**Kick-off: servo gearmotor for machine builders**

Builders of small servo-driven machines want a compact brushed DC gearmotor with a position encoder, ready to bolt in. We will sell it to them as a component, 20,000 a year. It is a premium product: precision and smooth running sell it, but hand fitting at that volume would sink it.

**Duty.** 24 V supply, with 20 W at the motor's own shaft. At the output: 1 N m continuous at 130 rpm and 1.92 N m in short peaks, in both directions, with constant starts and reversals. The host's two-wire amplifier limits current to 2.5 A and also provides fuse and emergency stop. The rotor must turn without magnetic detents. The load may run free when power is off.

**Loads on the shaft.** 70 N across it, 10 mm in front of the mounting face, and 100 N pushing it inward.

**Accuracy.** Position resolved to 0.01° at the output; backlash under 2°.

**Room.** A round bay 30 mm across and 100 mm deep behind the mounting face, open on one side for cables. At most 260 g without cables.

**Fixed interfaces.**
- Machine plate: 13 mm pilot hole, four M2.5 screws on a 20 mm circle.
- Coupling: 5 mm shaft, 4.5 mm over a flat 12 mm long, standing 17.5 mm out of the face.
- Power: latching three-way plug at 6.35 mm pitch.
- Signals: 5 V, two channels and index with complements (RS-422), on a 2 × 5 ribbon socket to DIN 41651.

**Environment.** Indoors, inside a machine, air up to 40 °C, some dust, no liquids.

**Means.** We have the usual shops of a small-drives maker: moulding, presswork, turning, milling, grinding, gear cutting, heat treatment, coil winding and electronics assembly. Outside suppliers cover castings, powder metal, magnets, bearings, springs, extrusions and cable sets.

**Design reasoning**

**What the loads ask for**

1. **Ratio.** I aim for a motor constant of 0.02 N m/A, so the 2.5 A limit gives 0.05 N m. I assume 90% efficiency per gear stage, or 73% for three. The peak then needs 1.92 / (0.05 × 0.73) = 52.6:1.

2. **Shaft.** The 70 N load bends the shaft by 0.7 N m at the front bearing: 57 MPa in a 5 mm journal. Peak torque gives 107 MPa even if the flatted end is taken as a 4.5 mm rod. Together they make 194 MPa, or 388 if notches double it; hardened 420 stainless endures some 500.

**Fitting 53:1 into a round bay**

3. **Planetary gears, not a spur train.** With a 2 mm wall, the 30 mm bay leaves 13 mm of radius. A central output wheel beside a 4 mm pinion could then have a 9 mm radius, and one mesh would carry 1.92 / 0.009 = 213 N. Three planets on a 7.65 mm radius take 84 N each, so each tooth contact sees 42 N before losses.

4. **Three equal stages, not two.** Two stages need 7.3:1 each. Even a 52-tooth ring of module 0.5, filling the bay, leaves an undercut 8-tooth sun with about 0.1 mm of metal round a 2.5 mm bore. A finer module restores that wall but weakens the teeth. A third stage costs 6.4 mm of length, which we have. Sun 16, planet 14 and ring 44 teeth give 3.75 a stage and 52.7 in all. One long ring serves all stages, and all nine planets are alike.

5. **Backlash.** Each tooth is thinned by 0.04 mm, and planets have 0.03 mm of play on their pins. The output stage contributes (0.08 + 0.03) / 7.65 = 0.8°. With the earlier stages divided by their ratios, the total is 1.1° before tolerances.

6. **Carriers.** The two inner carriers float, centred by their planets, and each carries the next sun. The pins are bought 3.01 mm bearing rollers; 84 N at 1.85 mm from the carrier bends them to 58 MPa. Washers 0.2 mm thick keep the planets off the next carrier, or off the motor adapter, and shut the pins in. The pin holes in the sintered carriers may be 0.001 mm under 3 mm to 0.005 over. This allows 0.003 to 0.011 mm of press. At the tightest, 385 MPa of hoop stress and about 230 of contact pressure combine to some 540, above the yield of 450, so the hole limits or the sinter must change. The output carrier is turned from 42CrMo4 and pressed on a knurl: 1.92 N m is 640 N at its 3 mm radius.

**A 13 mm pilot that is also a bearing**

7. **The front bearing is the pilot.** A turned 13 mm spigot would force a smaller bearing inside it, or push the bearing behind the face and lengthen the overhang. A 5 × 13 × 4 bearing standing 2 mm proud does both jobs. The bearing centres are 6 mm apart, so the front one carries 70 × 16 / 6 = 187 N, against a static rating of roughly 340 N.

8. **Thrust.** An inward push goes from the collar through the front bearing to a 1.2 mm web in the flange. Allowing only 100 MPa of contact pressure and friction of 0.1, the collar's grip is π × 5 × 2 × 100 × 0.1 = 314 N. Shoulder, inner rings, spacer and collar form a solid stack, so pressing the collar on doesn't load the balls. A wave washer preloads the pair with 15 N.

**Turning without detents**

9. **An ironless winding.** A slotted iron rotor would seek the magnet's poles. Instead, a baked copper cup turns between a fixed neodymium magnet, 16.4 × 20 mm, and the steel housing. The gaps are 0.3 mm inside and 0.33 mm outside the banding.

10. **The wire.** 264 turns take 20 m of 0.25 mm wire. Two parallel paths give 0.0175 × 20 / 0.049 / 4 = 1.8 ohm. At 1.5 A the speed available is (24 − 2.7) / 0.02 = 1,065 rad/s, about 10,200 rpm. I limit the gears' input to 8,000 rpm, which makes 152 rpm at the output.

11. **Housing and angle.** The housing closes the magnetic circuit. Its 2.4 mm wall should run just under 1.8 T if the flux spreads over some 35 mm of length; over the magnet's 20 mm alone it would be about 3 T, so the spread must be worked out, then measured. A lug on the front flange keys the magnet, and a nose on the brush cover enters a notch at the housing seam. Poles and brushes therefore both lie on the seam.

12. **Brushes.** Copper-graphite suits reversing at 2.5 A. The brushes are levers on pins, pressed by torsion springs on an 11-bar commutator of 6.5 mm.

**Position and cables**

13. **Encoder on the rotor.** On the output, 0.01° would need 36,000 counts a turn. On the motor shaft, a stock angle sensor set to 512 pulses gives 2,048 counts, and the gears multiply them: 360 / (2,048 × 52.7) = 0.0033°. It sits on the front of the board, 1.3 mm from a two-pole magnet disc on the rotor; the line driver sits on the rear.

14. **Cables.** Leads and ribbon leave on the same side. The leads pass through the brush cover's tongue; the bond to hold them there isn't in the model yet. Cap and tongue squeeze the 0.9 mm ribbon in a 0.7 mm slot, so a tug doesn't reach the solder.

**Making it at 20,000 a year**

- *Turned:* output flange and motor adapter (6061-T6), ring gear (42CrMo4, then broached), both shafts, output carrier, magnet sleeve, collar, spacer, press rings and wheel hub. Bearing seats and pilots are cut in one chucking where concentricity matters.
- *Sintered:* planets, sun carriers and pinion. The tooth ends are bevelled, with a flat land for the punch.
- *Stamped:* housing, commutator bars, terminals and thrust washers. The housing is blanked flat with its notches and interlocking lobes, curled and bored.
- *Moulded:* motor flange, commutator plate and brush cover in PPS-GF40, which stands the motor's heat; encoder cap in PBT-GF30. Flange and plate are moulded round their metal parts.
- *Headed or wound:* brush pins; brush springs and winding.
- *Soldered:* the encoder board, on FR4.
- *Bought:* bearings, magnets, angle sensor, line driver, brushes, planet pins, screws, wave washer, banding tape, resin, dust seals, label, connectors, cables and tie.

**Putting it together**

1. Mould the commutator plate onto the shaft and bars, bond and solder the winding, pot and band it. Skim the commutator and balance the rotor.
2. Mould the flange onto housing and sleeve; bond in the magnet and front bearing.
3. Slide in the rotor. Close the motor with the brushes held apart by pins through two small holes, stake the cover and seal the holes.
4. Press on rings, encoder hub and pinion with the shaft's other end supported. Screw on the adapter.
5. Build the output shaft into the flange, press on front bearing and collar, and screw on the ring gear.
6. Load planets, washers and carriers from the rear, then screw in the motor.
7. Fit magnet disc, leads, board, ribbon and cap. Fill what stays open in the cap's notch with the cap's adhesive.

The M24.5 × 0.5 joints are tightened to 8 N m, four times the peak torque, and locked with adhesive. Heat releases them for a motor change. The brushes can't be replaced separately.

**Check against the brief**

| Target | Verdict |
|---|---|
| 24 V, 20 W at the motor | 0.0304 N m × 838 rad/s = 25 W; heating to be tested |
| 1 N m at 130 rpm | 1.17 N m at 152 rpm calculated; to be tested |
| 1.92 N m peak | Not shown: no reserve at 73% efficiency and 0.02 N m/A, both assumed, and a warm magnet gives less; a higher ratio or motor constant must be worked out, then tested |
| 70 N across, 100 N inward | Shaft and collar hold, as does the web at 115 / (π × 13 × 1.2) = 2.3 MPa of shear; the front bearing, with 187 N across and 115 N of thrust including preload, is to be tested |
| No detents | No iron in the winding, but the encoder's disc magnet turns 19 mm behind the motor's magnet, whose stray field may pull on it slightly; to be worked out and tested, with a steel screen between them if it does |
| 0.01° resolution | Met: 360 / (2,048 × 52.7) = 0.0033° a count while the teeth stay loaded one way; across a reversal the encoder can't see the backlash, which the brief limits separately, to 2° |
| Backlash under 2° | 1.1° nominal; to be tested |
| 30 × 100 mm bay | Met by the body: 26 × 87.6 mm; the cable exit's angle is open |
| 260 g | 230 g estimated; to be weighed |
| Plate, coupling, connectors | Plate and connectors met as drawn, with the signals to be tested; the shaft's free end is 4.98 mm, and 4.49 mm over the flat, so that bearings and collar slip over it, a fit that buyers must confirm |
| Free when unpowered | Met: no brake |
| 40 °C air, dust | To be tested; the front bearing's shield is the only seal at the shaft; adhesive fills the cap's notch, which would otherwise leave 0.15 mm slits beside the tongue and 0.6 mm gaps beside the ribbon |
| Constant starts and reversals | Not shown: tooth fatigue, pitting and brush wear need sums, then an endurance run |
| Price, little hand fitting | Not costed; handwork on planets, leads and ribbon still to be timed |

Weak spots that stay open:
- An outward pull on the shaft relies on the front bearing's bond. If that lets go, the output carrier rubs on the flange after 0.3 mm. The pull it can take must be calculated and stated.
- The screwed joints leave the angle between mounting holes and cable exit unfixed. They need an angular stop, or the cables may face the bay's wall.
- The gears rely on the host: unlimited stall current, 24 / 1.8 = 13 A, would put about 10 N m on the output. The motor can also outrun the 8,000 rpm limit, so buyers must be asked to set that limit in the host, beside the 2.5 A that the brief promises; their answer isn't in yet.

design.py (build123d, millimetres) builds the pieces and their assembly, and ends with product, the parts list, where each made piece names the folder of its shop programs. Its other words: bodies: what moves as one, the first standing still; joins: how the copies of a body hold; joints: a tree, each at 0 in the pose drawn; flexible: thin and springy; couples: gears, screws, belts and cables; springs: their two ends; cables: drawn only; order: each copy with the way it comes from, and how far; show: about six seconds of the product at work; stands: false if it is held, hung or bolted down; mounted: what a wall, door or bench holds; planet: wheels on a carrier; part_of: the larger machine; in_place: wound, tied or threaded where it sits; yearly: how many are made in a year; spec: the ratings, loads, sizes and flows of such a product; drives: what moves each axis; tools: tool points with their payload; tolerances: datums, sizes and fits that matter, by piece. Part 1 of 2:

FILE: design.py
"""Servo gearmotor: a 24 V coreless motor with graphite brushes, a 53:1 planetary gearhead and a magnetoresistive encoder."""

import math

from build123d import *


# Pieces are built about z, which points to the rear. Stations (_AT) count from the mounting face; clock angles run from the top toward the near side.

# Gearhead, outside
GEARHEAD_D = 26
AXIS_HEIGHT = GEARHEAD_D / 2
FLANGE_RIM = 5
BARREL_L = 26.5
ADAPTER_RIM = 2.5
MOUNT_THREAD, MOUNT_CIRCLE, MOUNT_HOLES, MOUNT_CLOCK = 2.5, 20, 4, 14  # M2.5
MOUNT_DEPTH, MOUNT_DRILL, MOUNT_DRILL_DEPTH = 5, 2.05, 7
MOUNT_SINK = 2.8
PILOT_HIGH = 2  # the front bearing is the pilot
SHAFT_D, SHAFT_OUT = 5, 17.5
END_EASE = 0.02  # the shaft's free end lies under the k5 journal, so that bearings and collar slip over it
FLAT_L, FLAT_DEPTH, FLAT_CLOCK, FLAT_RUNOUT = 12, 0.5, 35, 0.5
COLLAR_D, COLLAR_L = 10, 2.6
LEAD_IN, EDGE_BREAK = 0.3, 0.15

# Gearhead, inside. Teeth and pins run in 1 g of synthetic grease
SPIGOT_D, SPIGOT_L, SPIGOT_PILOT, SPIGOT_ROOM = 24, 3.5, 1, 0.1  # flange and adapter are piloted at the spigot's tip
BARREL_THREAD, BARREL_PITCH, BARREL_THREAD_L, UNDERCUT_D, UNDERCUT_W = 24.5, 0.5, 2.7, 23.8, 0.9  # M24.5 x 0.5, drawn up by collets on the rims to 8 N m (2 kN), and locked
PIN_PRESS, SINTER_PRESS, COLLAR_PRESS, RING_PRESS = 0.015, 0.01, 0.02, 0.02  # the sintered carriers take at most 385 MPa round their pins
GLUE_PLAY, MOULD_PLAY = 0.04, 0.2
OUTPUT_BEARING = (5, 13, 4, 7.6, 11.2)  # 695-2Z: bore, outside, width, inner ring, shield
SHIELD_SUNK, SHIELD_CRIMP, SHIELD_CRIMP_W = 0.3, 0.15, 0.35
BEARING_GAP, WEB_BORE, SPACER_PLAY = 2, 10, 0.03
WAVE_OD, WAVE_ID, WAVE_T, WAVE_HIGH = 12.6, 10, 0.2, 0.8  # preload washer as fitted; 1.1 high when free, 15 N
THRUST_D, THRUST_L, COLLAR_HUB = 7, 0.5, 0.3  # shoulder, spacer and collar bear on the inner rings only
CARRIER_BORE, CARRIER_PRESS = 6, 0.08
MODULE, PRESSURE_ANGLE, THINNING = 0.5, 20, 0.04  # each tooth is thinned for backlash
SUN_TEETH, PLANET_TEETH, RING_TEETH, PLANETS, STAGES = 16, 14, 44, 3, 3
PIN_CIRCLE, RING_TIP_D, RING_ROOT_D = 15.3, 21.6, 23.8  # the planets stand 0.15 out, and their profile is shifted to suit
FACE_WIDTH, END_PLAY = 3.5, 0.1
BEVEL_W, BEVEL_LAND, RING_LEAD_IN = 0.5, 0.15, 0.5  # the ends of all teeth are bevelled, to slide into mesh
CARRIER_D, CARRIER_T, CARRIER_HUB_D, CARRIER_HUB = 21.3, 2.5, 10, 0.3
PIN_D, PIN_L, PLANET_BORE = 3.01, 6, 3.04  # oversize bearing rollers to DIN 5402, pressed in until they meet the anvil at the carrier's face
WASHER_OD, WASHER_ID, WASHER_T = 21.4, 9.4, 0.2
SCREW_D, SCREW_L, SCREW_HEAD_D, SCREW_HEAD, SCREW_KEY = 2, 6, 3.8, 2, 1.5  # ISO 4762 M2x6
SCREWS, SCREW_CIRCLE, SCREW_CLEAR, SCREW_DRILL, COUNTERBORE_D, COUNTERBORE = 3, 17, 2.2, 1.6, 4.2, 4
PINION_BORE, PINION_PRESS, PINION_L = 2.5, 0.05, 4.5

STAGE_RATIO = 1 + RING_TEETH / SUN_TEETH
STAGE_L = CARRIER_T + FACE_WIDTH + 2 * END_PLAY + WASHER_T
SUN_L = WASHER_T + END_PLAY + FACE_WIDTH - 2 * END_PLAY
FLANGE_L, ADAPTER_L = FLANGE_RIM + SPIGOT_L, ADAPTER_RIM + SPIGOT_L
WEB_AT, WEB_T = OUTPUT_BEARING[2] - PILOT_HIGH, BEARING_GAP - WAVE_HIGH
REAR_BEARING_AT, COLLAR_AT = WEB_AT + BEARING_GAP, -PILOT_HIGH - COLLAR_L
THRUST_AT = REAR_BEARING_AT + OUTPUT_BEARING[2]
CARRIER_AT = [THRUST_AT + THRUST_L + CARRIER_HUB + k * STAGE_L for k in range(STAGES)]  # the output stage first
ADAPTER_AT = FLANGE_RIM + BARREL_L - SPIGOT_L
PINION_AT = ADAPTER_AT - SUN_L
SHAFT_END_AT = CARRIER_AT[0] + CARRIER_T - 2 * END_PLAY

# Motor, outside
MOTOR_D, MOTOR_L, MOTOR_RIM = 25, 43.1, 2.5
KEYS, KEY_MOUTH, KEY_ROOT, KEY_DEPTH = 6, 7, 8.4, 2
POCKET_W, POCKET_L, POCKET_FROM, POCKET_DEPTH = 2.8, 1.5, 2, 1.5
SEAM_CLOCK, SEAM_GAP, SEAM_NICK = 100, 0.1, 0.7
LOCKS_AT = (13, 30)  # from the housing's front edge
LOCK = ((6.2, 0, 1.5), (4.7, -3.5, 1.1), (2.3, -3.5, 1.1), (2.8, 3.9, 2.4))  # half a lock: along, across, corner radius
STAKE_CLOCK, STAKE_FROM_REAR, STAKE_D, STAKE_DEPTH = 18, 4, 3, 0.5
LABEL_AT, LABEL_L, LABEL_CLOCK, LABEL_CORNER = 39.5, 19.5, 18, 2
LABEL_ARC, LABEL_T = 120, 0.08

# Motor, inside
HOUSING_T, HOUSING_BORE = 2.5, 20.2  # the strip, and the bore as machined; the wall carries the magnet's flux at under 1.8 T
STAKE_PEG_D, STAKE_PEG = 2.6, 0.3
CORE_D, CORE_DEPTH, CORE_CIRCLE = 2.6, 3, 15.6
MOTOR_BEARING = (3, 7, 3, 4.3, 6)  # 683-2Z: bore, outside, width, inner ring, shield
MOTOR_PILOT_D, MOTOR_PILOT = 10, 1.5
SLEEVE_D, SLEEVE_BORE, SLEEVE_HEAD, RELIEF_D, RELIEF_L = 6, 4, 7.5, 5.5, 0.8
ANCHOR_D, ANCHOR_FROM, ANCHOR_W = 9.2, 1.2, 2  # groove that the flange is moulded into
MAGNET_D, MAGNET_L = 16.4, 20
LUG_W, LUG_R, LUG_CLOCK, KEYWAY_DEPTH, KEYWAY_PLAY = 2, 7, 90, 1.2, 0.1  # a lug of the flange keys the magnet: its poles lie on the seam, as the brushes do
WIRE_D, WIRE_COAT, LAYERS, LAYER_WIRES, WINDING_ID, WINDING_L = 0.25, 0.015, 4, 132, 17, 26  # the coat is enamel under a bonding varnish
APEX_ARC, WIRE_STATIONS, WIRE_CUT, WIRE_OVER = 0.3, 8, 0.3, 0.27  # the round wire is drawn square, over its enamel; as it lies aslant, its cut along the axis is longer
TAP_R, TAP_LIFT, TAP_LEG, TAP_SLOT, TAP_NOTCH, NOTCH_FROM = 0.25, 0.15, 0.55, 0.8, 1, 8.3
BAND_T, BAND_L, BAND_FROM = 0.15, 18, 3
JOURNAL_PLAY, PLATE_SEAT_D, PLATE_KNURL_L, ROTOR_PLAY = 0.01, 3.2, 4, 0.1  # the rotor shaft is ground under its bearings' bore, and slides in them
PRESS_RING_D, PRESS_RING_L = 5, 1.1
PLATE_GAP, PLATE_SEAT_L, PLATE_SHOULDER, HUB_D, HUB_L = 0.6, 3, 0.6, 6.1, 7.1
PLATE_CORE_D, PLATE_CORE_DEPTH, PLATE_CORE_CIRCLE = 1.8, 2, 12.4
BARS, BAR_T, BAR_W, BAR_L, BAR_BEND, COMMUTATOR_D, SKIM = 11, 0.4, 1.3, 5.4, 0.8, 6.5, 0.05
TAIL_W, TAIL_NECK, TAIL_BEND, TAIL_ANGLE, TAIL_L = 0.9, 0.1, 0.4, 45, 0.5
FORK_W, FORK_FROM = 1.6, 7.8
POTTING_T, POTTING_ID, POTTING_LAP = 0.7, 9, 3
BRUSH_AT, BRUSH_T, BRUSH_W, BRUSH_BACK, BRUSH_THROAT, BRUSH_ELBOW = 67.9, 3, 2.2, 7.2, 5, 3.2
PIVOT, EYE_D, EYE_BORE, BRUSH_CLOCK = (3.6, 5.3), 4.5, 1.65, SEAM_CLOCK + 180
PIVOT_D, PIVOT_L, PIVOT_HEAD_D, PIVOT_HEAD, PIVOT_PLAY, PIVOT_HOLE = 1.5, 8, 2.6, 0.5, 0.1, 1.6
SPRING_WIRE, SPRING_D, SPRING_PITCH, SPRING_TURNS, SPRING_PRELOAD = 0.3, 4, 0.35, 4, 65  # 0.26 N on the commutator
SPRING_HOOK, SPRING_HOOK_R, SPRING_BEARS, SPRING_TAIL_WAY, SPRING_CLEAR = 2, 0.6, 1.5, -50, 0.4
SKIRT_L, SKIRT_T, FLOOR_T, GROOVE_DEPTH, NOSE_PLAY = 6.3, 1.2, 1.8, 0.35, 0.05
BOSS_D, BOSS_L, PIVOT_BOSS_D, PIVOT_RIB, TERMINAL_BOSS, ROOT_FILLET = 9.4, 3.9, 3.4, 2.4, (5, 2.5, 3.6), 0.4
TERMINAL_R, TERMINAL_CLOCK, TERMINAL_W, TERMINAL_T, TERMINAL_IN, TERMINAL_OUT = 7, 20, 2, 0.5, 7.6, 3
TERMINAL_STOP_W, TERMINAL_STOP_L, TERMINAL_EYE, TERMINAL_LUG, TERMINAL_PLAY = 3, 1, 0.9, (1, 0.7, 0.3), 0.1
BRAID_D, BRAID_SLACK, BRAID_WAY, BRAID_DEPTH = 0.6, 1.2, 160, 0.9
LIFT_HOLE, LIFT_PLACE, SEAL_D, SEAL_T = 1, (5.1, 2.2), 3, 0.07

ROTOR_SHAFT_D = MOTOR_BEARING[0] - JOURNAL_PLAY
MOTOR_AT = FLANGE_RIM + BARREL_L + ADAPTER_RIM
MOTOR_END_AT = MOTOR_AT + MOTOR_L
HOUSING_AT, HOUSING_L = MOTOR_AT + MOTOR_RIM, MOTOR_L - MOTOR_RIM
MOTOR_FLANGE_T = MOTOR_RIM + KEY_DEPTH
MAGNET_AT = MOTOR_AT + SLEEVE_HEAD
PLATE_AT = MAGNET_AT + MAGNET_L + PLATE_GAP
PLATE_T = PLATE_SEAT_L + PLATE_SHOULDER + BAR_T
RISER_AT, LAYER_STEP = PLATE_AT + PLATE_T - BAR_T, WIRE_D + 2 * WIRE_COAT
WINDING_AT, WINDING_OD = PLATE_AT + PLATE_SEAT_L - WINDING_L, WINDING_ID + 2 * LAYERS * LAYER_STEP
HALF_TURN = 180 + 360 / (LAYERS * LAYER_WIRES)
LAYER_RADII = [(WINDING_ID + LAYER_STEP) / 2 + k * LAYER_STEP for k in range(LAYERS)]
APEXES = [WIRE_CUT / 2, WINDING_L - WIRE_CUT / 2, WIRE_CUT / 2 + LAYER_STEP, WINDING_L - WIRE_CUT / 2, WIRE_CUT / 2]  # the middle layers turn short; below them the wire comes back inside
BRUSH_SEAT = BRUSH_AT + BRUSH_T + PIVOT_PLAY - MOTOR_END_AT

# Encoder
CAP_L, CAP_EDGE, DRAFT = 10.5, 0.8, 1
CAP_WALL, RING_L, RING_ID, TONGUE_W, TONGUE_PLAY = 1.2, 3.2, 18.2, 13.2, 0.15
LEAD_D, LEAD_SPREAD, LEAD_RISE, LEAD_HOLE = 1.3, 4.5, 1.8, 1.5  # 0.34 mm2
WHEEL_D, WHEEL_T, CUP_D, CUP_FLOOR, CUP_DEPTH, CUP_PLAY, HUB_GAP = 8, 1.5, 10, 1.5, 1, 0.1, 0.3
BOARD_D, BOARD_T, BOARD_RISE = 21.6, 1, 6.9
POST_D, POST_R, POST_CLOCKS, PEG_D, PEG_HOLE = 2.8, 8.8, (45, 135, 270), 1.2, 1.5
CORES, CORE_PITCH, RIBBON_T, RIBBON_WEB = 10, 1.27, 0.9, 0.6  # 28 AWG ribbon for sockets to DIN 41651
PAD_Y, RIBBON_SQUEEZE = -6, 0.2
CHIP, CHIP_LEAD, CHIP_PITCH = (5, 4.4, 1.1), (0.25, 6.4, 0.15), 0.65  # TSSOP; each lead is drawn right across, under the body

HUB_AT = MOTOR_END_AT + ROTOR_PLAY + PRESS_RING_L + HUB_GAP
ROTOR_END_AT = HUB_AT + CUP_FLOOR - ROTOR_PLAY
CAP_BORE = MOTOR_D - 2 * CAP_WALL
BOARD_BACK = BOARD_RISE + BOARD_T
TONGUE_L = BOARD_BACK + RIBBON_SQUEEZE / 2
RIBBON_AT = MOTOR_END_AT + BOARD_BACK + RIBBON_T / 2

# Power plug (Universal MATE-N-LOK, three ways), tie and signal socket
PLUG_PITCH, SILO_D, SILO_L, PLUG_L, PLUG_W, PLUG_T = 6.35, 5.2, 10.5, 16.5, 19.4, 7.2
PLUG_GROOVE, PLUG_GROOVE_FROM, PLUG_GROOVE_DEPTH, PLUG_RIB, PLUG_EDGE = 3, 9.5, 0.7, 1.5, 0.6
LATCH_W = 4.6
LATCH = ((-6.8, 11.9), (-2, 11), (2, 11), (2, 9), (3.4, 9), (3.4, 11), (12.8, 11), (12.8, 12.6), (11.6, 13.8), (10.6, 13), (1.2, 13.4), (0.6, 12.4), (-3.4, 13.2), (-6.8, 12.6))
CAVITY_D, CONTACT_D, CONTACT_BORE, CONTACT_L, CONTACT_FROM = 3.6, 3, 2.1, 20, -9
PLUG_PLACE, PLUG_HEADING, PLUG_PITCHED, PLUG_LEAN = (51.6, 68), -33, 12, 12
TIE_W, TIE_T, TIE_HEAD, TIE_TAIL, TIE_PLACE = 4.8, 0.8, (5, 5.6, 2.6), 5, (83.6, 46)
TIE_LOOP = ((-2.1, -6.5), (2.1, -6.5), (2.1, 6.6), (-5, 6.6), (-5, 3.6))
SOCKET, SOCKET_KEY, SOCKET_PITCH, SOCKET_PLACE = (10.5, 6, 17.3), (6, 1, 3.7), 2.54, (76, 135)

# The ribbon stands on edge: x, y and heading of its way from the cap, three times through the tie
RIBBON_WAY = ((87, 32, 90), (84.9, 43.5, 90), (84.9, 49, 90), (92, 72, 70), (94, 86, 90), (89, 91, 180), (84, 86, 270), (83.6, 49, 270), (83.6, 43.5, 270),
              (85.4, 32, 270), (80.5, 21.4, 225), (77.3, 20, 180), (72.7, 24.6, 90), (76.2, 33.7, 63), (82.3, 43.5, 85), (82.3, 49, 93), (80.7, 57.5, 100), (77.3, 68.5, 112), (73, 90, 90))
LEAD_WAY = ((70.6, 21.5, 11), (70.6, 26, 12.5), (74, 34, 15.5), (78.4, 41.5, 17.6), (80.1, 46, 18), (79.6, 51, 18), (77.5, 55, 17.5))  # of the twisted pair
LEAD_TWIST = 22  # length of one lay

ON_FACE = (Align.CENTER, Align.CENTER, Align.MIN)


def rod(d, start, end, mode=Mode.ADD):
    """A round feature on z."""
    with Locations((0, 0, start)):
        Cylinder(d / 2, end - start, align=ON_FACE, mode=mode)


def drafted(d, start, end, mode=Mode.ADD):
    """A moulded round feature that is d across at start and narrows toward end."""
    narrow = d - 2 * abs(end - start) * math.tan(math.radians(DRAFT))
    with Locations((0, 0, min(start, end))):
        Cone(*(v / 2 for v in ((d, narrow) if end > start else (narrow, d))), abs(end - start), align=ON_FACE, mode=mode)


def rims(part, *places):
    """The circular edges about z at these (diameter, z)."""
    return [e for e in part.edges().filter_by(GeomType.CIRCLE) for d, z in places if abs(e.radius - d / 2) < 1e-4 and (e.arc_center - Vector(0, 0, z)).length < 1e-4]


def polar(r, degrees):
    return r * math.cos(math.radians(degrees)), r * math.sin(math.radians(degrees))


def involute(angle):
    return math.tan(angle) - angle


def planet_shift():
    """The profile shift, in modules, at which a planet meshes with an unshifted sun on the pin circle. The ring takes twice that."""
    teeth, rack = SUN_TEETH + PLANET_TEETH, math.radians(PRESSURE_ANGLE)
    return teeth * (involute(math.acos(MODULE * teeth * math.cos(rack) / PIN_CIRCLE)) - involute(rack)) / (2 * math.tan(rack))


def tooth_flank(teeth, shift, low, high, thinning, steps=5):
    """(radius, half angle of the tooth) along an involute flank."""
    rack = math.radians(PRESSURE_ANGLE)
    base = MODULE * teeth / 2 * math.cos(rack)
    at_base = (math.pi / 2 + 2 * shift * math.tan(rack) - thinning / MODULE) / teeth + involute(rack)
    radii = [max(low, base) + (high - max(low, base)) * (k / steps) ** 1.5 for k in range(steps + 1)]
    return [(r, math.degrees(at_base - involute(math.acos(min(base / r, 1))))) for r in radii]


def gear_outline(teeth, shift, turned):
    """A spur gear with rounded roots; a tooth stands at the angle turned."""
    pitch, tip, root = 360 / teeth, MODULE * (teeth / 2 + shift + 1), MODULE * (teeth / 2 + shift - 1.25)
    flank, low = tooth_flank(teeth, shift, root, tip, THINNING), root + 0.4 * MODULE
    with BuildSketch() as outline:
        with BuildLine():
            for at in (turned + k * pitch for k in range(teeth)):
                rising, falling = [polar(r, at - a) for r, a in flank], [polar(r, at + a) for r, a in flank[::-1]]
                Line(polar(low, at - flank[0][1]), rising[0])
                Spline(*rising)
                ThreePointArc(rising[-1], polar(tip, at), falling[0])
                Spline(*falling)
                Line(falling[-1], polar(low, at + flank[0][1]))
                ThreePointArc(polar(low, at + flank[0][1]), polar(root, at + pitch / 2), polar(low, at + pitch - flank[0][1]))
        make_face()
    return outline.sketch


def sun_outline():
    return gear_outline(SUN_TEETH, 0, 180 / SUN_TEETH)


def planet_outline():
    return gear_outline(PLANET_TEETH, planet_shift(), 0)


def ring_flank(steps):
    return tooth_flank(RING_TEETH, 2 * planet_shift(), RING_TIP_D / 2, RING_ROOT_D / 2, -THINNING, steps)


def ring_outline():
    """The room inside the ring's teeth; a gap lies on x."""
    pitch, flank = 360 / RING_TEETH, ring_flank(2)
    with BuildSketch() as outline:
        with BuildLine():
            for at in (k * pitch for k in range(RING_TEETH)):
                rising, falling = [polar(r, at - a) for r, a in flank], [polar(r, at + a) for r, a in flank[::-1]]
                ThreePointArc(*rising)
                Line(rising[-1], falling[0])
                ThreePointArc(*falling)
                Line(falling[-1], polar(flank[0][0], at + pitch - flank[0][1]))
        make_face()
    return outline.sketch


def bevel_teeth(teeth, shift, z, way):
    """Bevels the ends of the teeth in the face at z, which looks up (1) or down (-1). The bevel ends in a land, for the punch."""
    land = MODULE * (teeth / 2 + shift + 1) - BEVEL_LAND
    with BuildSketch(Plane.XZ, mode=Mode.PRIVATE) as section:
        Polygon(*[(land - BEVEL_W, z), (land, z - way * LEAD_IN), (land + 1, z - way * LEAD_IN), (land + 1, z)][::way], align=None)
    revolve(section.sketch, Axis.Z, mode=Mode.SUBTRACT)


def pin_holes(press):
    with Locations((0, 0, CARRIER_T)), PolarLocations(PIN_CIRCLE / 2, PLANETS):
        CounterSinkHole((PIN_D - press) / 2, PIN_D / 2 + LEAD_IN, CARRIER_T, 90)


def spigot(shoulder, way):
    """The threaded spigot of flange and adapter: undercut, thread and pilot, from the shoulder toward the rear (1) or the front (-1)."""
    pilot, thread = (SPIGOT_D - GLUE_PLAY) / 2, BARREL_THREAD / 2
    corners = [(0, 0), (UNDERCUT_D / 2, 0), (UNDERCUT_D / 2, UNDERCUT_W), (thread, UNDERCUT_W), (thread, SPIGOT_L - SPIGOT_PILOT - (thread - pilot)),
               (pilot, SPIGOT_L - SPIGOT_PILOT), (pilot, SPIGOT_L - LEAD_IN), (pilot - LEAD_IN, SPIGOT_L), (0, SPIGOT_L)]
    with BuildSketch(Plane.XZ, mode=Mode.PRIVATE) as section:
        Polygon(*[(r, shoulder + way * z) for r, z in corners[::way]], align=None)
    revolve(section.sketch, Axis.Z)


def bearing_inner(bore, outside, width, ring, shield):
    with BuildPart() as inner:
        rod(ring, 0, width)
        rod(bore, 0, width, Mode.SUBTRACT)
    return inner.part


def bearing_outer(bore, outside, width, ring, shield):
    with BuildPart() as outer:
        rod(outside, 0, width)
        fillet(rims(outer, (outside, 0), (outside, width)), outside / 50)
        rod(ring + 0.3, 0, width, Mode.SUBTRACT)
        rod(shield, 0, SHIELD_SUNK, Mode.SUBTRACT)
        rod(shield, width - SHIELD_SUNK, width, Mode.SUBTRACT)
        with BuildSketch(Plane.XY.offset(SHIELD_SUNK), Plane.XY.offset(width - SHIELD_SUNK)):  # the crimped rims of the shields
            Circle(shield / 2)
            Circle(shield / 2 - SHIELD_CRIMP_W, mode=Mode.SUBTRACT)
        extrude(amount=SHIELD_CRIMP, both=True)
    return outer.part


# Gearhead


def make_output_flange():
    """The front bearing is bonded against the web, which takes the thrust. The rear one slides, and the wave washer pushes it off the web."""
    seat = OUTPUT_BEARING[1] + GLUE_PLAY / 2
    with BuildPart() as flange:
        rod(GEARHEAD_D, 0, FLANGE_RIM)
        spigot(FLANGE_RIM, 1)
        rod(seat, 0, WEB_AT, Mode.SUBTRACT)
        rod(seat, WEB_AT + WEB_T, FLANGE_L, Mode.SUBTRACT)
        Hole(WEB_BORE / 2)
        chamfer(rims(flange, (GEARHEAD_D, 0), (seat, 0), (seat, FLANGE_L)), LEAD_IN)
        chamfer(rims(flange, (GEARHEAD_D, FLANGE_RIM)), EDGE_BREAK)
        with Locations(Plane.XY.rotated((180, 0, 0))), PolarLocations(MOUNT_CIRCLE / 2, MOUNT_HOLES):
            CounterSinkHole(MOUNT_THREAD / 2, MOUNT_SINK / 2, MOUNT_DEPTH, 90)
            Hole(MOUNT_DRILL / 2, MOUNT_DRILL_DEPTH)
    return flange.part


def make_ring_gear():
    """Both ends are alike: thread, pilot bore, and a cone on the ends of the teeth."""
    floor = SPIGOT_L + SPIGOT_ROOM
    with BuildPart() as barrel:
        rod(GEARHEAD_D, 0, BARREL_L)
        chamfer(rims(barrel, (GEARHEAD_D, 0), (GEARHEAD_D, BARREL_L)), EDGE_BREAK)
        with BuildSketch(Plane.XZ):
            Polygon((0, 0), (BARREL_THREAD / 2, 0), (BARREL_THREAD / 2, BARREL_THREAD_L), (SPIGOT_D / 2, BARREL_THREAD_L), (SPIGOT_D / 2, floor),
                    (RING_TIP_D / 2 - LEAD_IN, floor + RING_LEAD_IN), (0, floor + RING_LEAD_IN), align=None)
            mirror(about=Plane.XZ.offset(-BARREL_L / 2))
        revolve(axis=Axis.Z, mode=Mode.SUBTRACT)
        extrude(ring_outline(), amount=BARREL_L, mode=Mode.SUBTRACT)
    return barrel.part


def make_motor_adapter():
    with BuildPart() as adapter:
        rod(GEARHEAD_D, SPIGOT_L, ADAPTER_L)
        spigot(SPIGOT_L, -1)
        Hole(MOTOR_PILOT_D / 2)
        chamfer(rims(adapter, (MOTOR_PILOT_D, ADAPTER_L)), LEAD_IN)
        chamfer(rims(adapter, (GEARHEAD_D, SPIGOT_L), (GEARHEAD_D, ADAPTER_L)), EDGE_BREAK)
        with Locations(Plane.XY.rotated((180, 0, 0))), PolarLocations(SCREW_CIRCLE / 2, SCREWS):
            CounterBoreHole(SCREW_CLEAR / 2, COUNTERBORE_D / 2, COUNTERBORE)
    return adapter.part


def make_adapter_screw():
    with BuildPart() as screw:
        rod(SCREW_HEAD_D, 0, SCREW_HEAD)
        rod(SCREW_D, -SCREW_L, 0)
        chamfer(rims(screw, (SCREW_D, -SCREW_L), (SCREW_HEAD_D, SCREW_HEAD)), 0.2)
        with BuildSketch(Plane.XY.offset(SCREW_HEAD)):
            RegularPolygon(SCREW_KEY / 2, 6, major_radius=False)
        extrude(amount=-0.55 * SCREW_HEAD, mode=Mode.SUBTRACT)
    return screw.part


def make_output_shaft():
    """z = 0 lies in the mounting face. The rear end is knurled for the carrier."""
    with BuildPart() as shaft:
        rod(SHAFT_D - END_EASE, -SHAFT_OUT, COLLAR_AT)
        rod(SHAFT_D, COLLAR_AT, THRUST_AT)
        rod(THRUST_D, THRUST_AT, THRUST_AT + THRUST_L)
        rod(CARRIER_BORE + CARRIER_PRESS, THRUST_AT + THRUST_L, SHAFT_END_AT)
        chamfer(rims(shaft, (SHAFT_D - END_EASE, -SHAFT_OUT), (CARRIER_BORE + CARRIER_PRESS, SHAFT_END_AT)), LEAD_IN)
        with BuildSketch(Plane.XZ):
            with Locations((SHAFT_D / 2 - FLAT_DEPTH, FLAT_L - SHAFT_OUT)):
                RectangleRounded(SHAFT_D, 2 * FLAT_L, FLAT_RUNOUT, align=(Align.MIN, Align.MAX))
        extrude(amount=SHAFT_D, both=True, mode=Mode.SUBTRACT)
    return shaft.part


def make_collar():
    with BuildPart() as collar:
        rod(COLLAR_D, 0, COLLAR_L - COLLAR_HUB)
        rod(THRUST_D, 0, COLLAR_L)
        rod(SHAFT_D - COLLAR_PRESS, 0, COLLAR_L, Mode.SUBTRACT)
        chamfer(rims(collar, (COLLAR_D, 0)), EDGE_BREAK)
        chamfer(rims(collar, (SHAFT_D - COLLAR_PRESS, 0), (SHAFT_D - COLLAR_PRESS, COLLAR_L)), LEAD_IN)
    return collar.part


def make_bearing_spacer():
    """Between the inner rings: with the shaft's shoulder it stops the front bearing and the collar, so that no press force crosses the balls."""
    with BuildPart() as spacer:
        rod(THRUST_D, 0, BEARING_GAP)
        Hole((SHAFT_D + SPACER_PLAY) / 2)
        chamfer(rims(spacer, (SHAFT_D + SPACER_PLAY, 0), (SHAFT_D + SPACER_PLAY, BEARING_GAP)), LEAD_IN)
    return spacer.part


def make_preload_washer():
    wave = (WAVE_HIGH - WAVE_T) / 2
    edges = [Edge.make_spline([(*polar(d / 2, a), wave + wave * math.cos(math.radians(3 * a))) for a in range(0, 360, 10)], periodic=True) for d in (WAVE_ID, WAVE_OD)]
    with BuildPart() as washer:
        extrude(Face.make_surface_from_curves(*edges), amount=WAVE_T, dir=(0, 0, 1))
    return washer.part


def make_output_carrier():
    with BuildPart() as carrier:
        rod(CARRIER_D, 0, CARRIER_T)
        rod(CARRIER_HUB_D, -CARRIER_HUB, 0)
        Hole(CARRIER_BORE / 2)
        chamfer(rims(carrier, (CARRIER_BORE, -CARRIER_HUB), (CARRIER_D, 0)), LEAD_IN)
        pin_holes(PIN_PRESS)
    return carrier.part


def make_sun_carrier(drilled=True):
    """The carrier of one stage, with the sun of the next on its front."""
    with BuildPart() as carrier:
        extrude(sun_outline(), amount=SUN_L, dir=(0, 0, -1))
        bevel_teeth(SUN_TEETH, 0, -SUN_L, -1)
        rod(CARRIER_D, 0, CARRIER_T)
        if drilled:
            pin_holes(SINTER_PRESS)
    return carrier.part


def make_planet(drilled=True):
    with BuildPart() as planet:
        extrude(planet_outline(), amount=FACE_WIDTH, dir=(0, 0, 1))
        bevel_teeth(PLANET_TEETH, planet_shift(), 0, -1)
        bevel_teeth(PLANET_TEETH, planet_shift(), FACE_WIDTH, 1)
        if drilled:
            Hole(PLANET_BORE / 2)
            chamfer(rims(planet, (PLANET_BORE, 0), (PLANET_BORE, FACE_WIDTH)), LEAD_IN)
    return planet.part


def make_pinion(drilled=True):
    with BuildPart() as pinion:
        extrude(sun_outline(), amount=PINION_L, dir=(0, 0, 1))
        bevel_teeth(SUN_TEETH, 0, 0, -1)
        if drilled:
            Hole(PINION_BORE / 2)
            chamfer(rims(pinion, (PINION_BORE, PINION_L)), LEAD_IN / 2)
    return pinion.part


def make_planet_pin():
    with BuildPart() as pin:
        rod(PIN_D, 0, PIN_L)
        chamfer(rims(pin, (PIN_D, 0), (PIN_D, PIN_L)), EDGE_BREAK)
    return pin.part


def make_thrust_washer():
    with BuildPart() as washer:
        rod(WASHER_OD, 0, WASHER_T)
        Hole(WASHER_ID / 2)
    return washer.part


# Motor


def radial(outline):
    """An outline (across, along z) on the housing at +x, carried toward the axis through the wall."""
    levels = (0.45 * HOUSING_BORE, 0.52 * MOTOR_D)
    return Solid.make_loft([(Plane.YZ.offset(x) * outline.transform_geometry(Matrix([[2 * x / MOTOR_D, 0, 0, 0], [0, 1, 0, 0], [0, 0, 1, 0]]))).faces()[0].outer_wire() for x in levels], ruled=True)


def dovetail(start):
    """A key of the motor flange, or its notch in the housing, whose edge lies at start."""
    flare = (KEY_ROOT - KEY_MOUTH) / 2 / KEY_DEPTH
    corners = [(KEY_MOUTH / 2 - flare, start - 1), (KEY_ROOT / 2, start + KEY_DEPTH)]
    return radial(Face(Wire.make_polygon(corners + [(-u, z) for u, z in corners[::-1]])))


def seam_line():
    """The middle of the housing's lock seam, in x across and y along it."""
    corners = [(u, at + way * z, r) for at in LOCKS_AT for way in (-1, 1) for z, u, r in LOCK[::-way]]
    with BuildLine(mode=Mode.PRIVATE) as seam:
        FilletPolyline((0, 0), *[c[:2] for c in corners], (0, HOUSING_L + 1), radius=[c[2] for c in corners])
    return seam.wire()


def seam_outline():
    line = seam_line()
    with BuildSketch(mode=Mode.PRIVATE) as seam:
        with BuildLine():
            add(line)
            offset(amount=SEAM_GAP / 2, side=Side.BOTH)
        make_face()
    return seam.sketch.faces()[0]


def nick(play=0):
    """The notch at the rear end of the seam, or the nose that lies in it; z = 0 lies in the motor's rear face."""
    return radial(Face(Wire.make_polygon([(0, play - SEAM_NICK), (SEAM_NICK - play + 1, 1), (play - SEAM_NICK - 1, 1)])))


def make_rolled_housing():
    """The housing, curled and bored, before it is staked. Its seam lies at +x."""
    key, seam, notch = dovetail(0), radial(seam_outline()), nick()
    with BuildPart() as housing:
        Cylinder(MOTOR_D / 2, HOUSING_L, rotation=(0, 0, 150), align=ON_FACE)
        Cylinder(HOUSING_BORE / 2, HOUSING_L, rotation=(0, 0, 150), align=ON_FACE, mode=Mode.SUBTRACT)
        chamfer(rims(housing, (HOUSING_BORE, HOUSING_L)), LEAD_IN)
        with PolarLocations(0, KEYS):
            add(key, mode=Mode.SUBTRACT)
        add(seam, mode=Mode.SUBTRACT)
        with Locations((0, 0, HOUSING_L)):
            add(notch, mode=Mode.SUBTRACT)
    return housing.part


def make_motor_housing():
    """Two stakes, opposite each other, are driven into grooves of the brush cover until they fill their ends."""
    ball = (STAKE_D**2 / 4 + STAKE_DEPTH**2) / (2 * STAKE_DEPTH)
    rolled = make_rolled_housing()
    with BuildPart() as housing:
        add(rolled)
        with Locations((0, 0, HOUSING_L - STAKE_FROM_REAR)):
            with PolarLocations(MOTOR_D / 2 - STAKE_DEPTH + ball, 2, STAKE_CLOCK - SEAM_CLOCK):
                Sphere(ball, mode=Mode.SUBTRACT)
            with PolarLocations(HOUSING_BORE / 2 - STAKE_PEG, 2, STAKE_CLOCK - SEAM_CLOCK):
                Cylinder(STAKE_PEG_D / 2, 2 * STAKE_PEG, rotation=(0, 90, 0), align=ON_FACE)
    return housing.part


def pocket_plan():
    """A pocket in each key. Those of the four slanted keys run along y, the way of their slides"""
    with BuildSketch(Plane.XY.offset(POCKET_FROM), mode=Mode.PRIVATE) as pockets:
        Rectangle(2 * MOTOR_D, POCKET_W)
        with GridLocations(2 * polar(MOTOR_D / 2, 360 / KEYS)[0], 0, 2, 1):
            Rectangle(POCKET_W * math.sin(math.radians(360 / KEYS)), 2 * MOTOR_D)
        Circle(MOTOR_D / 2 - POCKET_DEPTH, mode=Mode.SUBTRACT)
    return pockets.sketch


def magnet_lug():
    with BuildPart(mode=Mode.PRIVATE) as lug:
        with BuildSketch(Plane.XY.offset(MOTOR_FLANGE_T)):
            Rectangle(LUG_R, LUG_W, rotation=LUG_CLOCK, align=(Align.MIN, Align.CENTER))
        extrude(amount=SLEEVE_HEAD + KEYWAY_DEPTH - MOULD_PLAY - MOTOR_FLANGE_T, taper=DRAFT / 2)
        chamfer(lug.edges().group_by(Axis.Z)[-1], LEAD_IN)
        rod(MOTOR_PILOT_D - GLUE_PLAY, 0, SLEEVE_HEAD + KEYWAY_DEPTH, Mode.SUBTRACT)
    return lug.part


def make_motor_flange(tapped=True):
    """Moulded onto the housing and the magnet sleeve."""
    key, pockets, lug = dovetail(MOTOR_RIM), pocket_plan(), magnet_lug()
    with BuildPart() as flange:
        with PolarLocations(0, KEYS):
            add(key)
        rod(MOTOR_D, 0, MOTOR_FLANGE_T, Mode.INTERSECT)
        rod(MOTOR_D, 0, MOTOR_RIM)
        rod(HOUSING_BORE, 0, MOTOR_FLANGE_T)
        Hole((MOTOR_PILOT_D - GLUE_PLAY) / 2)
        rod(MOTOR_PILOT_D, ANCHOR_FROM, ANCHOR_FROM + ANCHOR_W)
        Hole(ANCHOR_D / 2)
        add(lug)
        extrude(pockets, amount=POCKET_L, mode=Mode.SUBTRACT)
        with Locations((0, 0, MOTOR_FLANGE_T)), PolarLocations(CORE_CIRCLE / 2, KEYS):
            Hole(CORE_D / 2, CORE_DEPTH)
        if tapped:
            with PolarLocations(SCREW_CIRCLE / 2, SCREWS, 180 / KEYS):
                Hole(SCREW_D / 2)
    return flange.part


def make_magnet_sleeve():
    """z = 0 lies in the motor's face. The head is knurled beside its groove."""
    end, seat = SLEEVE_HEAD + MAGNET_L, MOTOR_BEARING[1] + GLUE_PLAY / 2
    with BuildPart() as sleeve:
        rod(MOTOR_PILOT_D - GLUE_PLAY, -MOTOR_PILOT, SLEEVE_HEAD)
        rod(MOTOR_PILOT_D, ANCHOR_FROM, ANCHOR_FROM + ANCHOR_W, Mode.SUBTRACT)
        rod(ANCHOR_D, 0, SLEEVE_HEAD)
        rod(SLEEVE_D - GLUE_PLAY, SLEEVE_HEAD, end)
        rod(seat, -MOTOR_PILOT, MOTOR_BEARING[2], Mode.SUBTRACT)
        rod(RELIEF_D, 0, MOTOR_BEARING[2] + RELIEF_L, Mode.SUBTRACT)
        Hole(SLEEVE_BORE / 2)
        chamfer(rims(sleeve, (MOTOR_PILOT_D - GLUE_PLAY, -MOTOR_PILOT), (seat, -MOTOR_PILOT), (SLEEVE_D - GLUE_PLAY, end)), LEAD_IN)
    return sleeve.part


def make_magnet():
    """Its grain runs along x, square to the keyway. It is bonded in unmagnetised, and magnetised in the finished stator."""
    with BuildPart() as magnet:
        rod(MAGNET_D, 0, MAGNET_L)
        Hole(SLEEVE_D / 2)
        chamfer(magnet.edges().filter_by(GeomType.CIRCLE), LEAD_IN)
        with Locations(Rot(Z=LUG_CLOCK)):
            Box(MAGNET_D, LUG_W + KEYWAY_PLAY, KEYWAY_DEPTH, align=(Align.MIN, Align.CENTER, Align.MIN), mode=Mode.SUBTRACT)
    return magnet.part


def make_rotor_shaft():
    """z = 0 lies in the mounting face. The seats of pinion and commutator plate are knurled."""
    with BuildPart() as shaft:
        rod(PINION_BORE + PINION_PRESS, PINION_AT, PINION_AT + PINION_L)
        rod(ROTOR_SHAFT_D, PINION_AT + PINION_L, ROTOR_END_AT)
        rod(PLATE_SEAT_D, PLATE_AT, PLATE_AT + PLATE_KNURL_L)
        chamfer(rims(shaft, (PINION_BORE + PINION_PRESS, PINION_AT), (ROTOR_SHAFT_D, ROTOR_END_AT)), LEAD_IN)
    return shaft.part


def make_press_ring():
    with BuildPart() as ring:
        rod(PRESS_RING_D, 0, PRESS_RING_L)
        Hole((ROTOR_SHAFT_D - RING_PRESS) / 2)
        chamfer(rims(ring, (ROTOR_SHAFT_D - RING_PRESS, 0)), EDGE_BREAK)
    return ring.part


def wire_section(r, degrees, z, bent=0):
    """Across the wire; in a tap it is bent about the radius."""
    with BuildSketch(Plane((*polar(r, degrees), z), x_dir=(0, 0, 1), z_dir=(*polar(1, degrees + 90), 0)) * Rot(Y=bent), mode=Mode.PRIVATE) as section:
        Rectangle(WIRE_CUT, WIRE_OVER)
    return section.sketch.face().outer_wire()


def tap_sections():
    """A loop drawn out of the rear end at +x: up in the first layer, and down into the second."""
    foot = APEXES[1] + TAP_LIFT + TAP_R
    sections = []
    for bent, up in ((45, 0), (90, 0), *[(a, TAP_LEG) for a in range(90, 271, 45)], (270, 0), (315, 0)):
        r, (down, aside) = LAYER_RADII[0] + LAYER_STEP * min(max(bent - 90, 0) / 180, 1), polar(TAP_R, bent)
        sections.append(wire_section(r, math.degrees(aside / r), foot + up - down, bent))
    return sections


def wire_skin(sections, ruled=False):
    ends = [Face(section).center() for section in (sections[0], sections[-1])]
    return [face for face in Solid.make_loft(sections, ruled).faces() if all((face.center() - end).length > 1e-3 for end in ends)]


def make_winding():
    """One closed, self-bonding wire of 20 m in 264 turns, with a tinned tap at every 24th: 20 mNm/A and 1.8 ohm. Turns and layers touch by their coats, and are pressed
    on a mandrel and baked into a rigid tube."""
    runs = []
    for k, r in enumerate(LAYER_RADII):
        start, rise = (k - 1) * HALF_TURN + APEX_ARC / 2, APEXES[k + 1] - APEXES[k]
        along = [wire_section(r, start + (HALF_TURN - APEX_ARC) * j / WIRE_STATIONS, APEXES[k] + rise * j / WIRE_STATIONS) for j in range(WIRE_STATIONS + 1)]
        runs += [along, [along[-1], wire_section(LAYER_RADII[(k + 1) % LAYERS], start + HALF_TURN, APEXES[k + 1])]]
    apex = runs.pop(1)
    skin = [face for run in runs for face in wire_skin(run)]
    plain, tapped = (Shell(skin + wire_skin([apex[0], *loop, apex[1]], True)) for loop in ([], tap_sections()))
    with BuildPart() as winding:
        add(Solid(Shell([face for k, place in enumerate(PolarLocations(0, LAYER_WIRES)) for face in (place * (plain if k % (LAYER_WIRES // BARS) else tapped)).faces()])), clean=False)
    return winding.part


def make_winding_band():
    with BuildPart() as band:
        rod(WINDING_OD + 2 * BAND_T, 0, BAND_L)
        Hole(WINDING_OD / 2)
    return band.part


def plate_moulding():
    """The commutator plate with its inserts in it."""
    seat = WINDING_ID - GLUE_PLAY
    with BuildPart(mode=Mode.PRIVATE) as plate:
        rod(seat, 0, PLATE_SEAT_L)
        rod(WINDING_OD, PLATE_SEAT_L, PLATE_T)
        rod(HUB_D, PLATE_T, PLATE_T - BAR_T + HUB_L)
        chamfer(rims(plate, (seat, 0)), LEAD_IN)
        fillet(rims(plate, (HUB_D, PLATE_T)), BAR_BEND)
        with PolarLocations(NOTCH_FROM, BARS):
            Box(WINDING_OD / 2, TAP_NOTCH, PLATE_T, align=(Align.MIN, Align.CENTER, Align.MIN), mode=Mode.SUBTRACT)
        with PolarLocations(PLATE_CORE_CIRCLE / 2, BARS, 180 / BARS):
            Hole(PLATE_CORE_D / 2, PLATE_CORE_DEPTH)
    return plate.part


def make_commutator_plate():
    """Moulded onto the shaft's knurl and round the bars. The winding is bonded on its seat, against the shoulder that keeps the risers off it, and the taps pass
    through the notches. A mandrel on the shaft holds the winding's free end true within 0.05 until the bond has set."""
    moulding, bar = plate_moulding(), make_commutator_bar()
    with BuildPart() as plate:
        add(moulding)
        with Locations((0, 0, PLATE_T - BAR_T)), PolarLocations(0, BARS):
            add(bar, mode=Mode.SUBTRACT)
        rod(PLATE_SEAT_D, 0, PLATE_KNURL_L, Mode.SUBTRACT)
        Hole(ROTOR_SHAFT_D / 2)
    return plate.part


def make_commutator_bar():
    """Built about the rotor's axis. The riser lies in the plate and holds a tap in its fork; the tail dives into the hub, so that the bar can't lift.
    The running face is turned round in the finished rotor, which runs on its journals."""
    middle = COMMUTATOR_D / 2 + SKIM - BAR_T / 2
    with BuildPart() as bar:
        with BuildSketch(Plane.XZ):
            with BuildLine():
                FilletPolyline((FORK_FROM, BAR_T / 2), (middle, BAR_T / 2), (middle, BAR_L), radius=BAR_BEND + BAR_T / 2)
            trace(line_width=BAR_T)
        extrude(amount=BAR_W / 2, both=True)
        with BuildSketch(Plane.XZ):
            with BuildLine():
                neck = Line((middle, BAR_L), (middle, BAR_L + TAIL_NECK))
                bend = JernArc(neck @ 1, neck % 1, TAIL_BEND + BAR_T / 2, TAIL_ANGLE)
                PolarLine(bend @ 1, TAIL_L, 90 + TAIL_ANGLE)
            trace(line_width=BAR_T)
        extrude(amount=TAIL_W / 2, both=True)
        with BuildSketch():
            with Locations((FORK_FROM, 0)):
                Rectangle(WINDING_OD / 2 - FORK_FROM, FORK_W, align=(Align.MIN, Align.CENTER))
            with Locations((WINDING_ID / 2, 0)):
                Rectangle(WINDING_OD, TAP_SLOT, align=(Align.MIN, Align.CENTER), mode=Mode.SUBTRACT)
        extrude(amount=BAR_T)
        with BuildSketch(Plane.XY.offset(BAR_T + BAR_BEND)):
            Circle(COMMUTATOR_D)
            Circle(COMMUTATOR_D / 2, mode=Mode.SUBTRACT)
        extrude(amount=HUB_L, mode=Mode.SUBTRACT)
    return bar.part


def make_potting():
    """Epoxy over the risers, their joints and the winding's end; z = 0 lies in the plate's rear face. The finished rotor is balanced to G6.3 by dabs of it, here and on the band"""
    with BuildPart() as potting:
        rod(WINDING_OD + 2 * BAND_T, -POTTING_LAP, POTTING_T)
        rod(WINDING_OD, -POTTING_LAP, 0, Mode.SUBTRACT)
        Hole(POTTING_ID / 2)
        fillet(rims(potting, (WINDING_OD + 2 * BAND_T, POTTING_T)), POTTING_T / 2)
        with PolarLocations(WINDING_ID / 2, BARS):
            Box(2 * LAYER_STEP, TAP_SLOT, PLATE_SEAT_L + TAP_LIFT + TAP_LEG + 2 * TAP_R - PLATE_T, align=(Align.MIN, Align.CENTER, Align.MIN), mode=Mode.SUBTRACT)
    return potting.part


def make_brush():
    """A lever built about the rotor's axis. The carbon works press it round its braid."""
    with BuildPart() as brush:
        with BuildSketch() as outline:
            Polygon((0, -BRUSH_W / 2), (BRUSH_BACK, -BRUSH_W / 2), (BRUSH_BACK, BRUSH_ELBOW), Vector(PIVOT) + polar(EYE_D / 2, 15), PIVOT,
                    (BRUSH_THROAT, BRUSH_ELBOW), (BRUSH_THROAT, BRUSH_W / 2), (0, BRUSH_W / 2), align=None)
            fillet([v for v in outline.vertices() if v.X > PIVOT[0] + 1 and v.Y < BRUSH_ELBOW - 1], BRUSH_W / 3)
            with Locations(PIVOT):
                Circle(EYE_D / 2)
                Circle(EYE_BORE / 2, mode=Mode.SUBTRACT)
            Circle(COMMUTATOR_D / 2, mode=Mode.SUBTRACT)
        extrude(amount=BRUSH_T)
        with Locations(Plane(Vector(*PIVOT, BRUSH_T / 2) + polar(EYE_D / 2, BRAID_WAY), z_dir=polar(1, BRAID_WAY))):
            Hole(BRAID_D / 2, BRAID_DEPTH)
    return brush.part


def make_brush_pin():
    with BuildPart() as pin:
        rod(PIVOT_HEAD_D, -PIVOT_HEAD, 0)
        rod(PIVOT_D, 0, PIVOT_L)
        chamfer(rims(pin, (PIVOT_D, PIVOT_L)), LEAD_IN)
        fillet(rims(pin, (PIVOT_HEAD_D, -PIVOT_HEAD)), EDGE_BREAK)
    return pin.part


def spring_legs():
    """About the pivot: heading and length of the leg on the brush, the coil's angle, and where the tail leaves the coil, with its length to the skirt."""
    hook = Vector(BRUSH_BACK + SPRING_WIRE / 2, SPRING_BEARS) - PIVOT
    heading = math.degrees(math.atan2(hook.Y, hook.X) + math.asin(SPRING_D / 2 / hook.length))
    root, way = Vector(polar(SPRING_D / 2, SPRING_TAIL_WAY + 90)), Vector(polar(1, SPRING_TAIL_WAY))
    along, wall = (root + PIVOT).dot(way), HOUSING_BORE / 2 - SKIRT_T - SPRING_WIRE / 2 + 0.02
    tail = math.sqrt(along**2 + wall**2 - (root + PIVOT).length ** 2) - along
    return heading, math.sqrt(hook.length**2 - SPRING_D**2 / 4), 360 * SPRING_TURNS + (heading - SPRING_TAIL_WAY - 180) % 360, root, tail


def make_brush_spring():
    """Built about the pivot. The hook presses on the back of the brush, the tail on the cover's skirt."""
    heading, leg, coil, root, tail = spring_legs()
    high, way = SPRING_PITCH * coil / 360, Vector(polar(1, heading))
    start = Vector(polar(SPRING_D / 2, heading - 90))
    with BuildPart() as spring:
        rod(SPRING_D + SPRING_WIRE, -SPRING_WIRE / 2, high + SPRING_WIRE / 2)
        Hole((SPRING_D - SPRING_WIRE) / 2)
        with BuildLine() as hook:
            FilletPolyline(start, start + way * leg, start + way * leg - (0, 0, SPRING_HOOK), radius=SPRING_HOOK_R)
        with BuildSketch(Plane(start, z_dir=way)):
            Circle(0.49 * SPRING_WIRE)
        sweep(path=hook.line)
        with BuildSketch(Plane(root + (0, 0, high), z_dir=polar(1, SPRING_TAIL_WAY))):
            Circle(0.49 * SPRING_WIRE)
        extrude(amount=tail)
    return spring.part


def make_flat_terminal():
    """The terminal before it is staked: flat in x and y, with y along the motor and y = 0 in its rear face."""
    with BuildPart() as terminal:
        with BuildSketch() as outline:
            with Locations((0, -TERMINAL_IN)):
                Rectangle(TERMINAL_W, TERMINAL_IN + TERMINAL_OUT, align=(Align.CENTER, Align.MIN))
            fillet(outline.vertices(), TERMINAL_W / 4)
            with Locations((0, -TERMINAL_BOSS[2])):
                Rectangle(TERMINAL_STOP_W, TERMINAL_STOP_L, align=(Align.CENTER, Align.MAX))
            with Locations((0, LEAD_RISE)):
                Circle(TERMINAL_EYE / 2, mode=Mode.SUBTRACT)
        extrude(amount=TERMINAL_T)
    return terminal.part


def make_terminal():
    """Its stop bears on the cover's inside, and a lug, half sheared after fitting, on the outside."""
    flat = make_flat_terminal()
    with BuildPart() as terminal:
        add(flat)
        with Locations((0, 0, TERMINAL_T)):
            Box(*TERMINAL_LUG, align=(Align.CENTER, Align.MIN, Align.MIN))
        Box(*TERMINAL_LUG, align=(Align.CENTER, Align.MIN, Align.MIN), mode=Mode.SUBTRACT)
    return terminal.part

def stake_groove():
    """At +x, in the outside of the skirt: its round end lies against a stake, and it runs out to the rear."""
    with BuildPart(mode=Mode.PRIVATE) as groove:
        with BuildSketch(Plane.YZ.offset(HOUSING_BORE / 2 - GROOVE_DEPTH)), Locations((0, -STAKE_FROM_REAR)):
            Circle(STAKE_PEG_D / 2)
            Rectangle(STAKE_PEG_D, STAKE_FROM_REAR, align=(Align.CENTER, Align.MIN))
        extrude(amount=HOUSING_T)
        Box(MOTOR_D / 2, STAKE_PEG_D, RING_L, align=(Align.MIN, Align.CENTER, Align.MIN))
    return groove.part


def make_brush_cover():
    """z = 0 lies in the motor's rear face. Skirt and floor shut the brushes' dust in, and a nose in the seam's notch sets the brushes on the poles.
    The tongue at -y closes the cap's notch and clamps the ribbon, and the leads pass through it."""
    skirt, groove, nose = HOUSING_BORE - GLUE_PLAY, stake_groove(), nick(NOSE_PLAY)
    with BuildPart() as key:
        add(nose, rotation=(0, 0, SEAM_CLOCK))
        rod(CAP_BORE - 2 * MOULD_PLAY, -SEAM_NICK, 0, Mode.INTERSECT)
    with BuildPart() as cover:
        drafted(MOTOR_D, 0, TONGUE_L)
        drafted(CAP_BORE - 2 * MOULD_PLAY, TONGUE_L, RING_L, Mode.SUBTRACT)
        Box(TONGUE_W, MOTOR_D, TONGUE_L, align=(Align.CENTER, Align.MAX, Align.MIN), mode=Mode.INTERSECT)
        drafted(CAP_BORE - MOULD_PLAY, 0, RING_L)
        drafted(RING_ID, RING_L, 0, Mode.SUBTRACT)
        rod(skirt, -SKIRT_L, 0)
        chamfer(rims(cover, (skirt, -SKIRT_L)), LEAD_IN)
        add(key.part)
        drafted(HOUSING_BORE - 2 * SKIRT_T, -SKIRT_L, -FLOOR_T, Mode.SUBTRACT)
        rod(BOSS_D, -BOSS_L, 0)
        fillet([e for e in cover.edges().filter_by(GeomType.CIRCLE) if abs(e.arc_center.Z + FLOOR_T) < 1e-4], ROOT_FILLET)
        with PolarLocations(0, 2, BRUSH_CLOCK + math.degrees(math.atan2(PIVOT[1], PIVOT[0]))):  # ribs on which the springs' coils stand
            Box((HOUSING_BORE - SKIRT_T) / 2, PIVOT_RIB, BOSS_L, align=(Align.MIN, Align.CENTER, Align.MAX))
        with PolarLocations(0, 2, BRUSH_CLOCK), Locations(LIFT_PLACE):  # for the pins that hold the brushes apart while the motor is closed; sealed afterwards
            Hole(LIFT_HOLE / 2, SKIRT_L)
        with PolarLocations(0, 2, BRUSH_CLOCK), Locations(PIVOT):
            drafted(PIVOT_BOSS_D, -FLOOR_T, BRUSH_SEAT)
            Hole(PIVOT_HOLE / 2, SKIRT_L)
        with PolarLocations(TERMINAL_R, 2, TERMINAL_CLOCK):
            Box(*TERMINAL_BOSS, align=(Align.CENTER, Align.CENTER, Align.MAX))
            Box(TERMINAL_W + TERMINAL_PLAY, TERMINAL_T + TERMINAL_PLAY, TERMINAL_BOSS[2], align=(Align.CENTER, Align.CENTER, Align.MAX), mode=Mode.SUBTRACT)
        with Locations(*[polar(POST_R, clock) for clock in POST_CLOCKS]):
            drafted(POST_D, 0, BOARD_RISE)
            rod(PEG_D, 0, BOARD_BACK)
        rod(MOTOR_BEARING[1] + GLUE_PLAY / 2, -MOTOR_BEARING[2], 0, Mode.SUBTRACT)
        Hole(RELIEF_D / 2)
        chamfer(rims(cover, (MOTOR_BEARING[1] + GLUE_PLAY / 2, 0)), LEAD_IN)
        with PolarLocations(0, 2, STAKE_CLOCK):
            add(groove, mode=Mode.SUBTRACT)
        with BuildSketch(Plane.XZ.offset(RING_ID / 3)):
            with Locations((-LEAD_SPREAD, LEAD_RISE), (LEAD_SPREAD, LEAD_RISE)):
                Circle(LEAD_HOLE / 2)
        extrude(amount=MOTOR_D / 2, mode=Mode.SUBTRACT)
    return cover.part


def make_dust_seal():
    with BuildPart() as seal:
        rod(SEAL_D, 0, SEAL_T)
    return seal.part


def make_label():
    length = math.sin(math.radians(LABEL_ARC / 2)) * MOTOR_D
    with BuildPart() as label:
        rod(MOTOR_D + 2 * LABEL_T, 0, LABEL_L)
        Hole(MOTOR_D / 2)
        with BuildSketch(Plane.YZ):
            RectangleRounded(length, LABEL_L, 0.75 * LABEL_CORNER, align=(Align.CENTER, Align.MIN))
        extrude(amount=MOTOR_D, mode=Mode.INTERSECT)
    return label.part


# Encoder and wiring


def make_wheel_hub():
    with BuildPart() as hub:
        rod(CUP_D, 0, CUP_FLOOR + CUP_DEPTH)
        rod(WHEEL_D + CUP_PLAY, CUP_FLOOR, CUP_FLOOR + CUP_DEPTH, Mode.SUBTRACT)
        Hole((ROTOR_SHAFT_D - RING_PRESS) / 2)
        chamfer(rims(hub, (WHEEL_D + CUP_PLAY, CUP_FLOOR + CUP_DEPTH), (ROTOR_SHAFT_D - RING_PRESS, 0)), LEAD_IN)
    return hub.part


def make_magnet_wheel():
    with BuildPart() as wheel:
        rod(WHEEL_D, 0, WHEEL_T)
    return wheel.part


def make_encoder_board():
    with BuildPart() as board:
        rod(BOARD_D, 0, BOARD_T)
        with Locations(*[polar(POST_R, clock) for clock in POST_CLOCKS]):
            Hole(PEG_HOLE / 2)
    return board.part


def make_chip(leads):
    """Angle sensor or line driver; z = 0 lies on the board."""
    with BuildPart() as chip:
        Box(*CHIP, align=ON_FACE)
        with GridLocations(CHIP_PITCH, 0, leads // 2, 1):
            Box(*CHIP_LEAD, align=ON_FACE)
    return chip.part


def make_encoder_cap():
    with BuildPart() as cap:
        drafted(MOTOR_D, 0, CAP_L)
        fillet(cap.edges().sort_by(Axis.Z)[-1], CAP_EDGE)
        drafted(CAP_BORE, 0, CAP_L - CAP_WALL, Mode.SUBTRACT)
        chamfer(rims(cap, (CAP_BORE, 0)), LEAD_IN)
        Box(TONGUE_W + 2 * TONGUE_PLAY, MOTOR_D, TONGUE_L + RIBBON_T - RIBBON_SQUEEZE, align=(Align.CENTER, Align.MAX, Align.MIN), mode=Mode.SUBTRACT)
    return cap.part


def make_power_plug():
    """The silos point to -x from the body's face at x = 0; the ways lie in a row along z."""
    ways = [(0, k * PLUG_PITCH) for k in (-1, 0, 1)]
    with BuildPart() as plug:
        Box(PLUG_L, PLUG_T, PLUG_W, align=(Align.MIN, Align.CENTER, Align.CENTER))
        fillet(plug.edges().filter_by(Axis.X) + plug.edges().group_by(Axis.X)[-1], PLUG_EDGE)
        with Locations((PLUG_GROOVE_FROM, -PLUG_T / 2), (PLUG_GROOVE_FROM, PLUG_T / 2)):
            Box(PLUG_GROOVE, 2 * PLUG_GROOVE_DEPTH, PLUG_W - 4 * PLUG_RIB, align=(Align.MIN, Align.CENTER, Align.CENTER), mode=Mode.SUBTRACT)
        with BuildSketch(Plane.YZ), Locations(*ways):
            Circle(SILO_D / 2)
        extrude(amount=-SILO_L)
        fillet(plug.edges().group_by(Axis.X)[0], SILO_D / 10)
        with BuildSketch(Plane.XZ):
            Polygon(*LATCH, align=None)
            mirror(about=Plane.XZ)
        extrude(amount=LATCH_W / 2, both=True)
        with BuildSketch(Plane.YZ), Locations(*ways):
            Circle(CONTACT_D / 2)
        extrude(amount=PLUG_L, both=True, mode=Mode.SUBTRACT)
        with BuildSketch(Plane.YZ.offset(PLUG_L)), Locations(*ways):
            Circle(CAVITY_D / 2)
        extrude(amount=-PLUG_L / 2, mode=Mode.SUBTRACT)
    return plug.part


def make_plug_contact():
    with BuildPart() as contact:
        rod(CONTACT_D, 0, CONTACT_L)
        rod(CONTACT_BORE, 0, CONTACT_L / 2, Mode.SUBTRACT)
    return contact.part


def make_signal_socket():
    """The ribbon enters along y; the ten ways open to -x."""
    with BuildPart() as socket:
        Box(*SOCKET, align=(Align.MAX, Align.MIN, Align.MIN))
        with Locations((-SOCKET[0], SOCKET[1], SOCKET[2] / 2)):
            Box(*SOCKET_KEY, align=(Align.MIN, Align.MIN, Align.CENTER))
        with BuildSketch(Plane.YZ.offset(-SOCKET[0])), Locations((SOCKET[1] / 2, SOCKET[2] / 2)), GridLocations(SOCKET_PITCH, SOCKET_PITCH, 2, CORES // 2):
            Rectangle(1, 1)
        extrude(amount=SOCKET[0] / 2, mode=Mode.SUBTRACT)
    return socket.part


def make_cable_tie():
    """Closed round the bundle, which runs along y; its head is on top."""
    top = max(z for x, z in TIE_LOOP)
    with BuildPart() as tie:
        with BuildSketch(Plane.XZ) as loop:
            Polygon(*TIE_LOOP, align=None)
            room = fillet(loop.vertices(), TIE_T / 2)
            offset(amount=TIE_T)
            add(room, mode=Mode.SUBTRACT)
            with Locations((0, top + TIE_HEAD[2] / 2)):
                Rectangle(TIE_TAIL, TIE_T, align=(Align.MIN, Align.CENTER))
        extrude(amount=TIE_W / 2, both=True)
        with BuildSketch(Plane.XY.offset(top)):
            RectangleRounded(*TIE_HEAD[:2], TIE_T, align=(Align.MAX, Align.CENTER))
        extrude(amount=TIE_HEAD[2])
    return tie.part
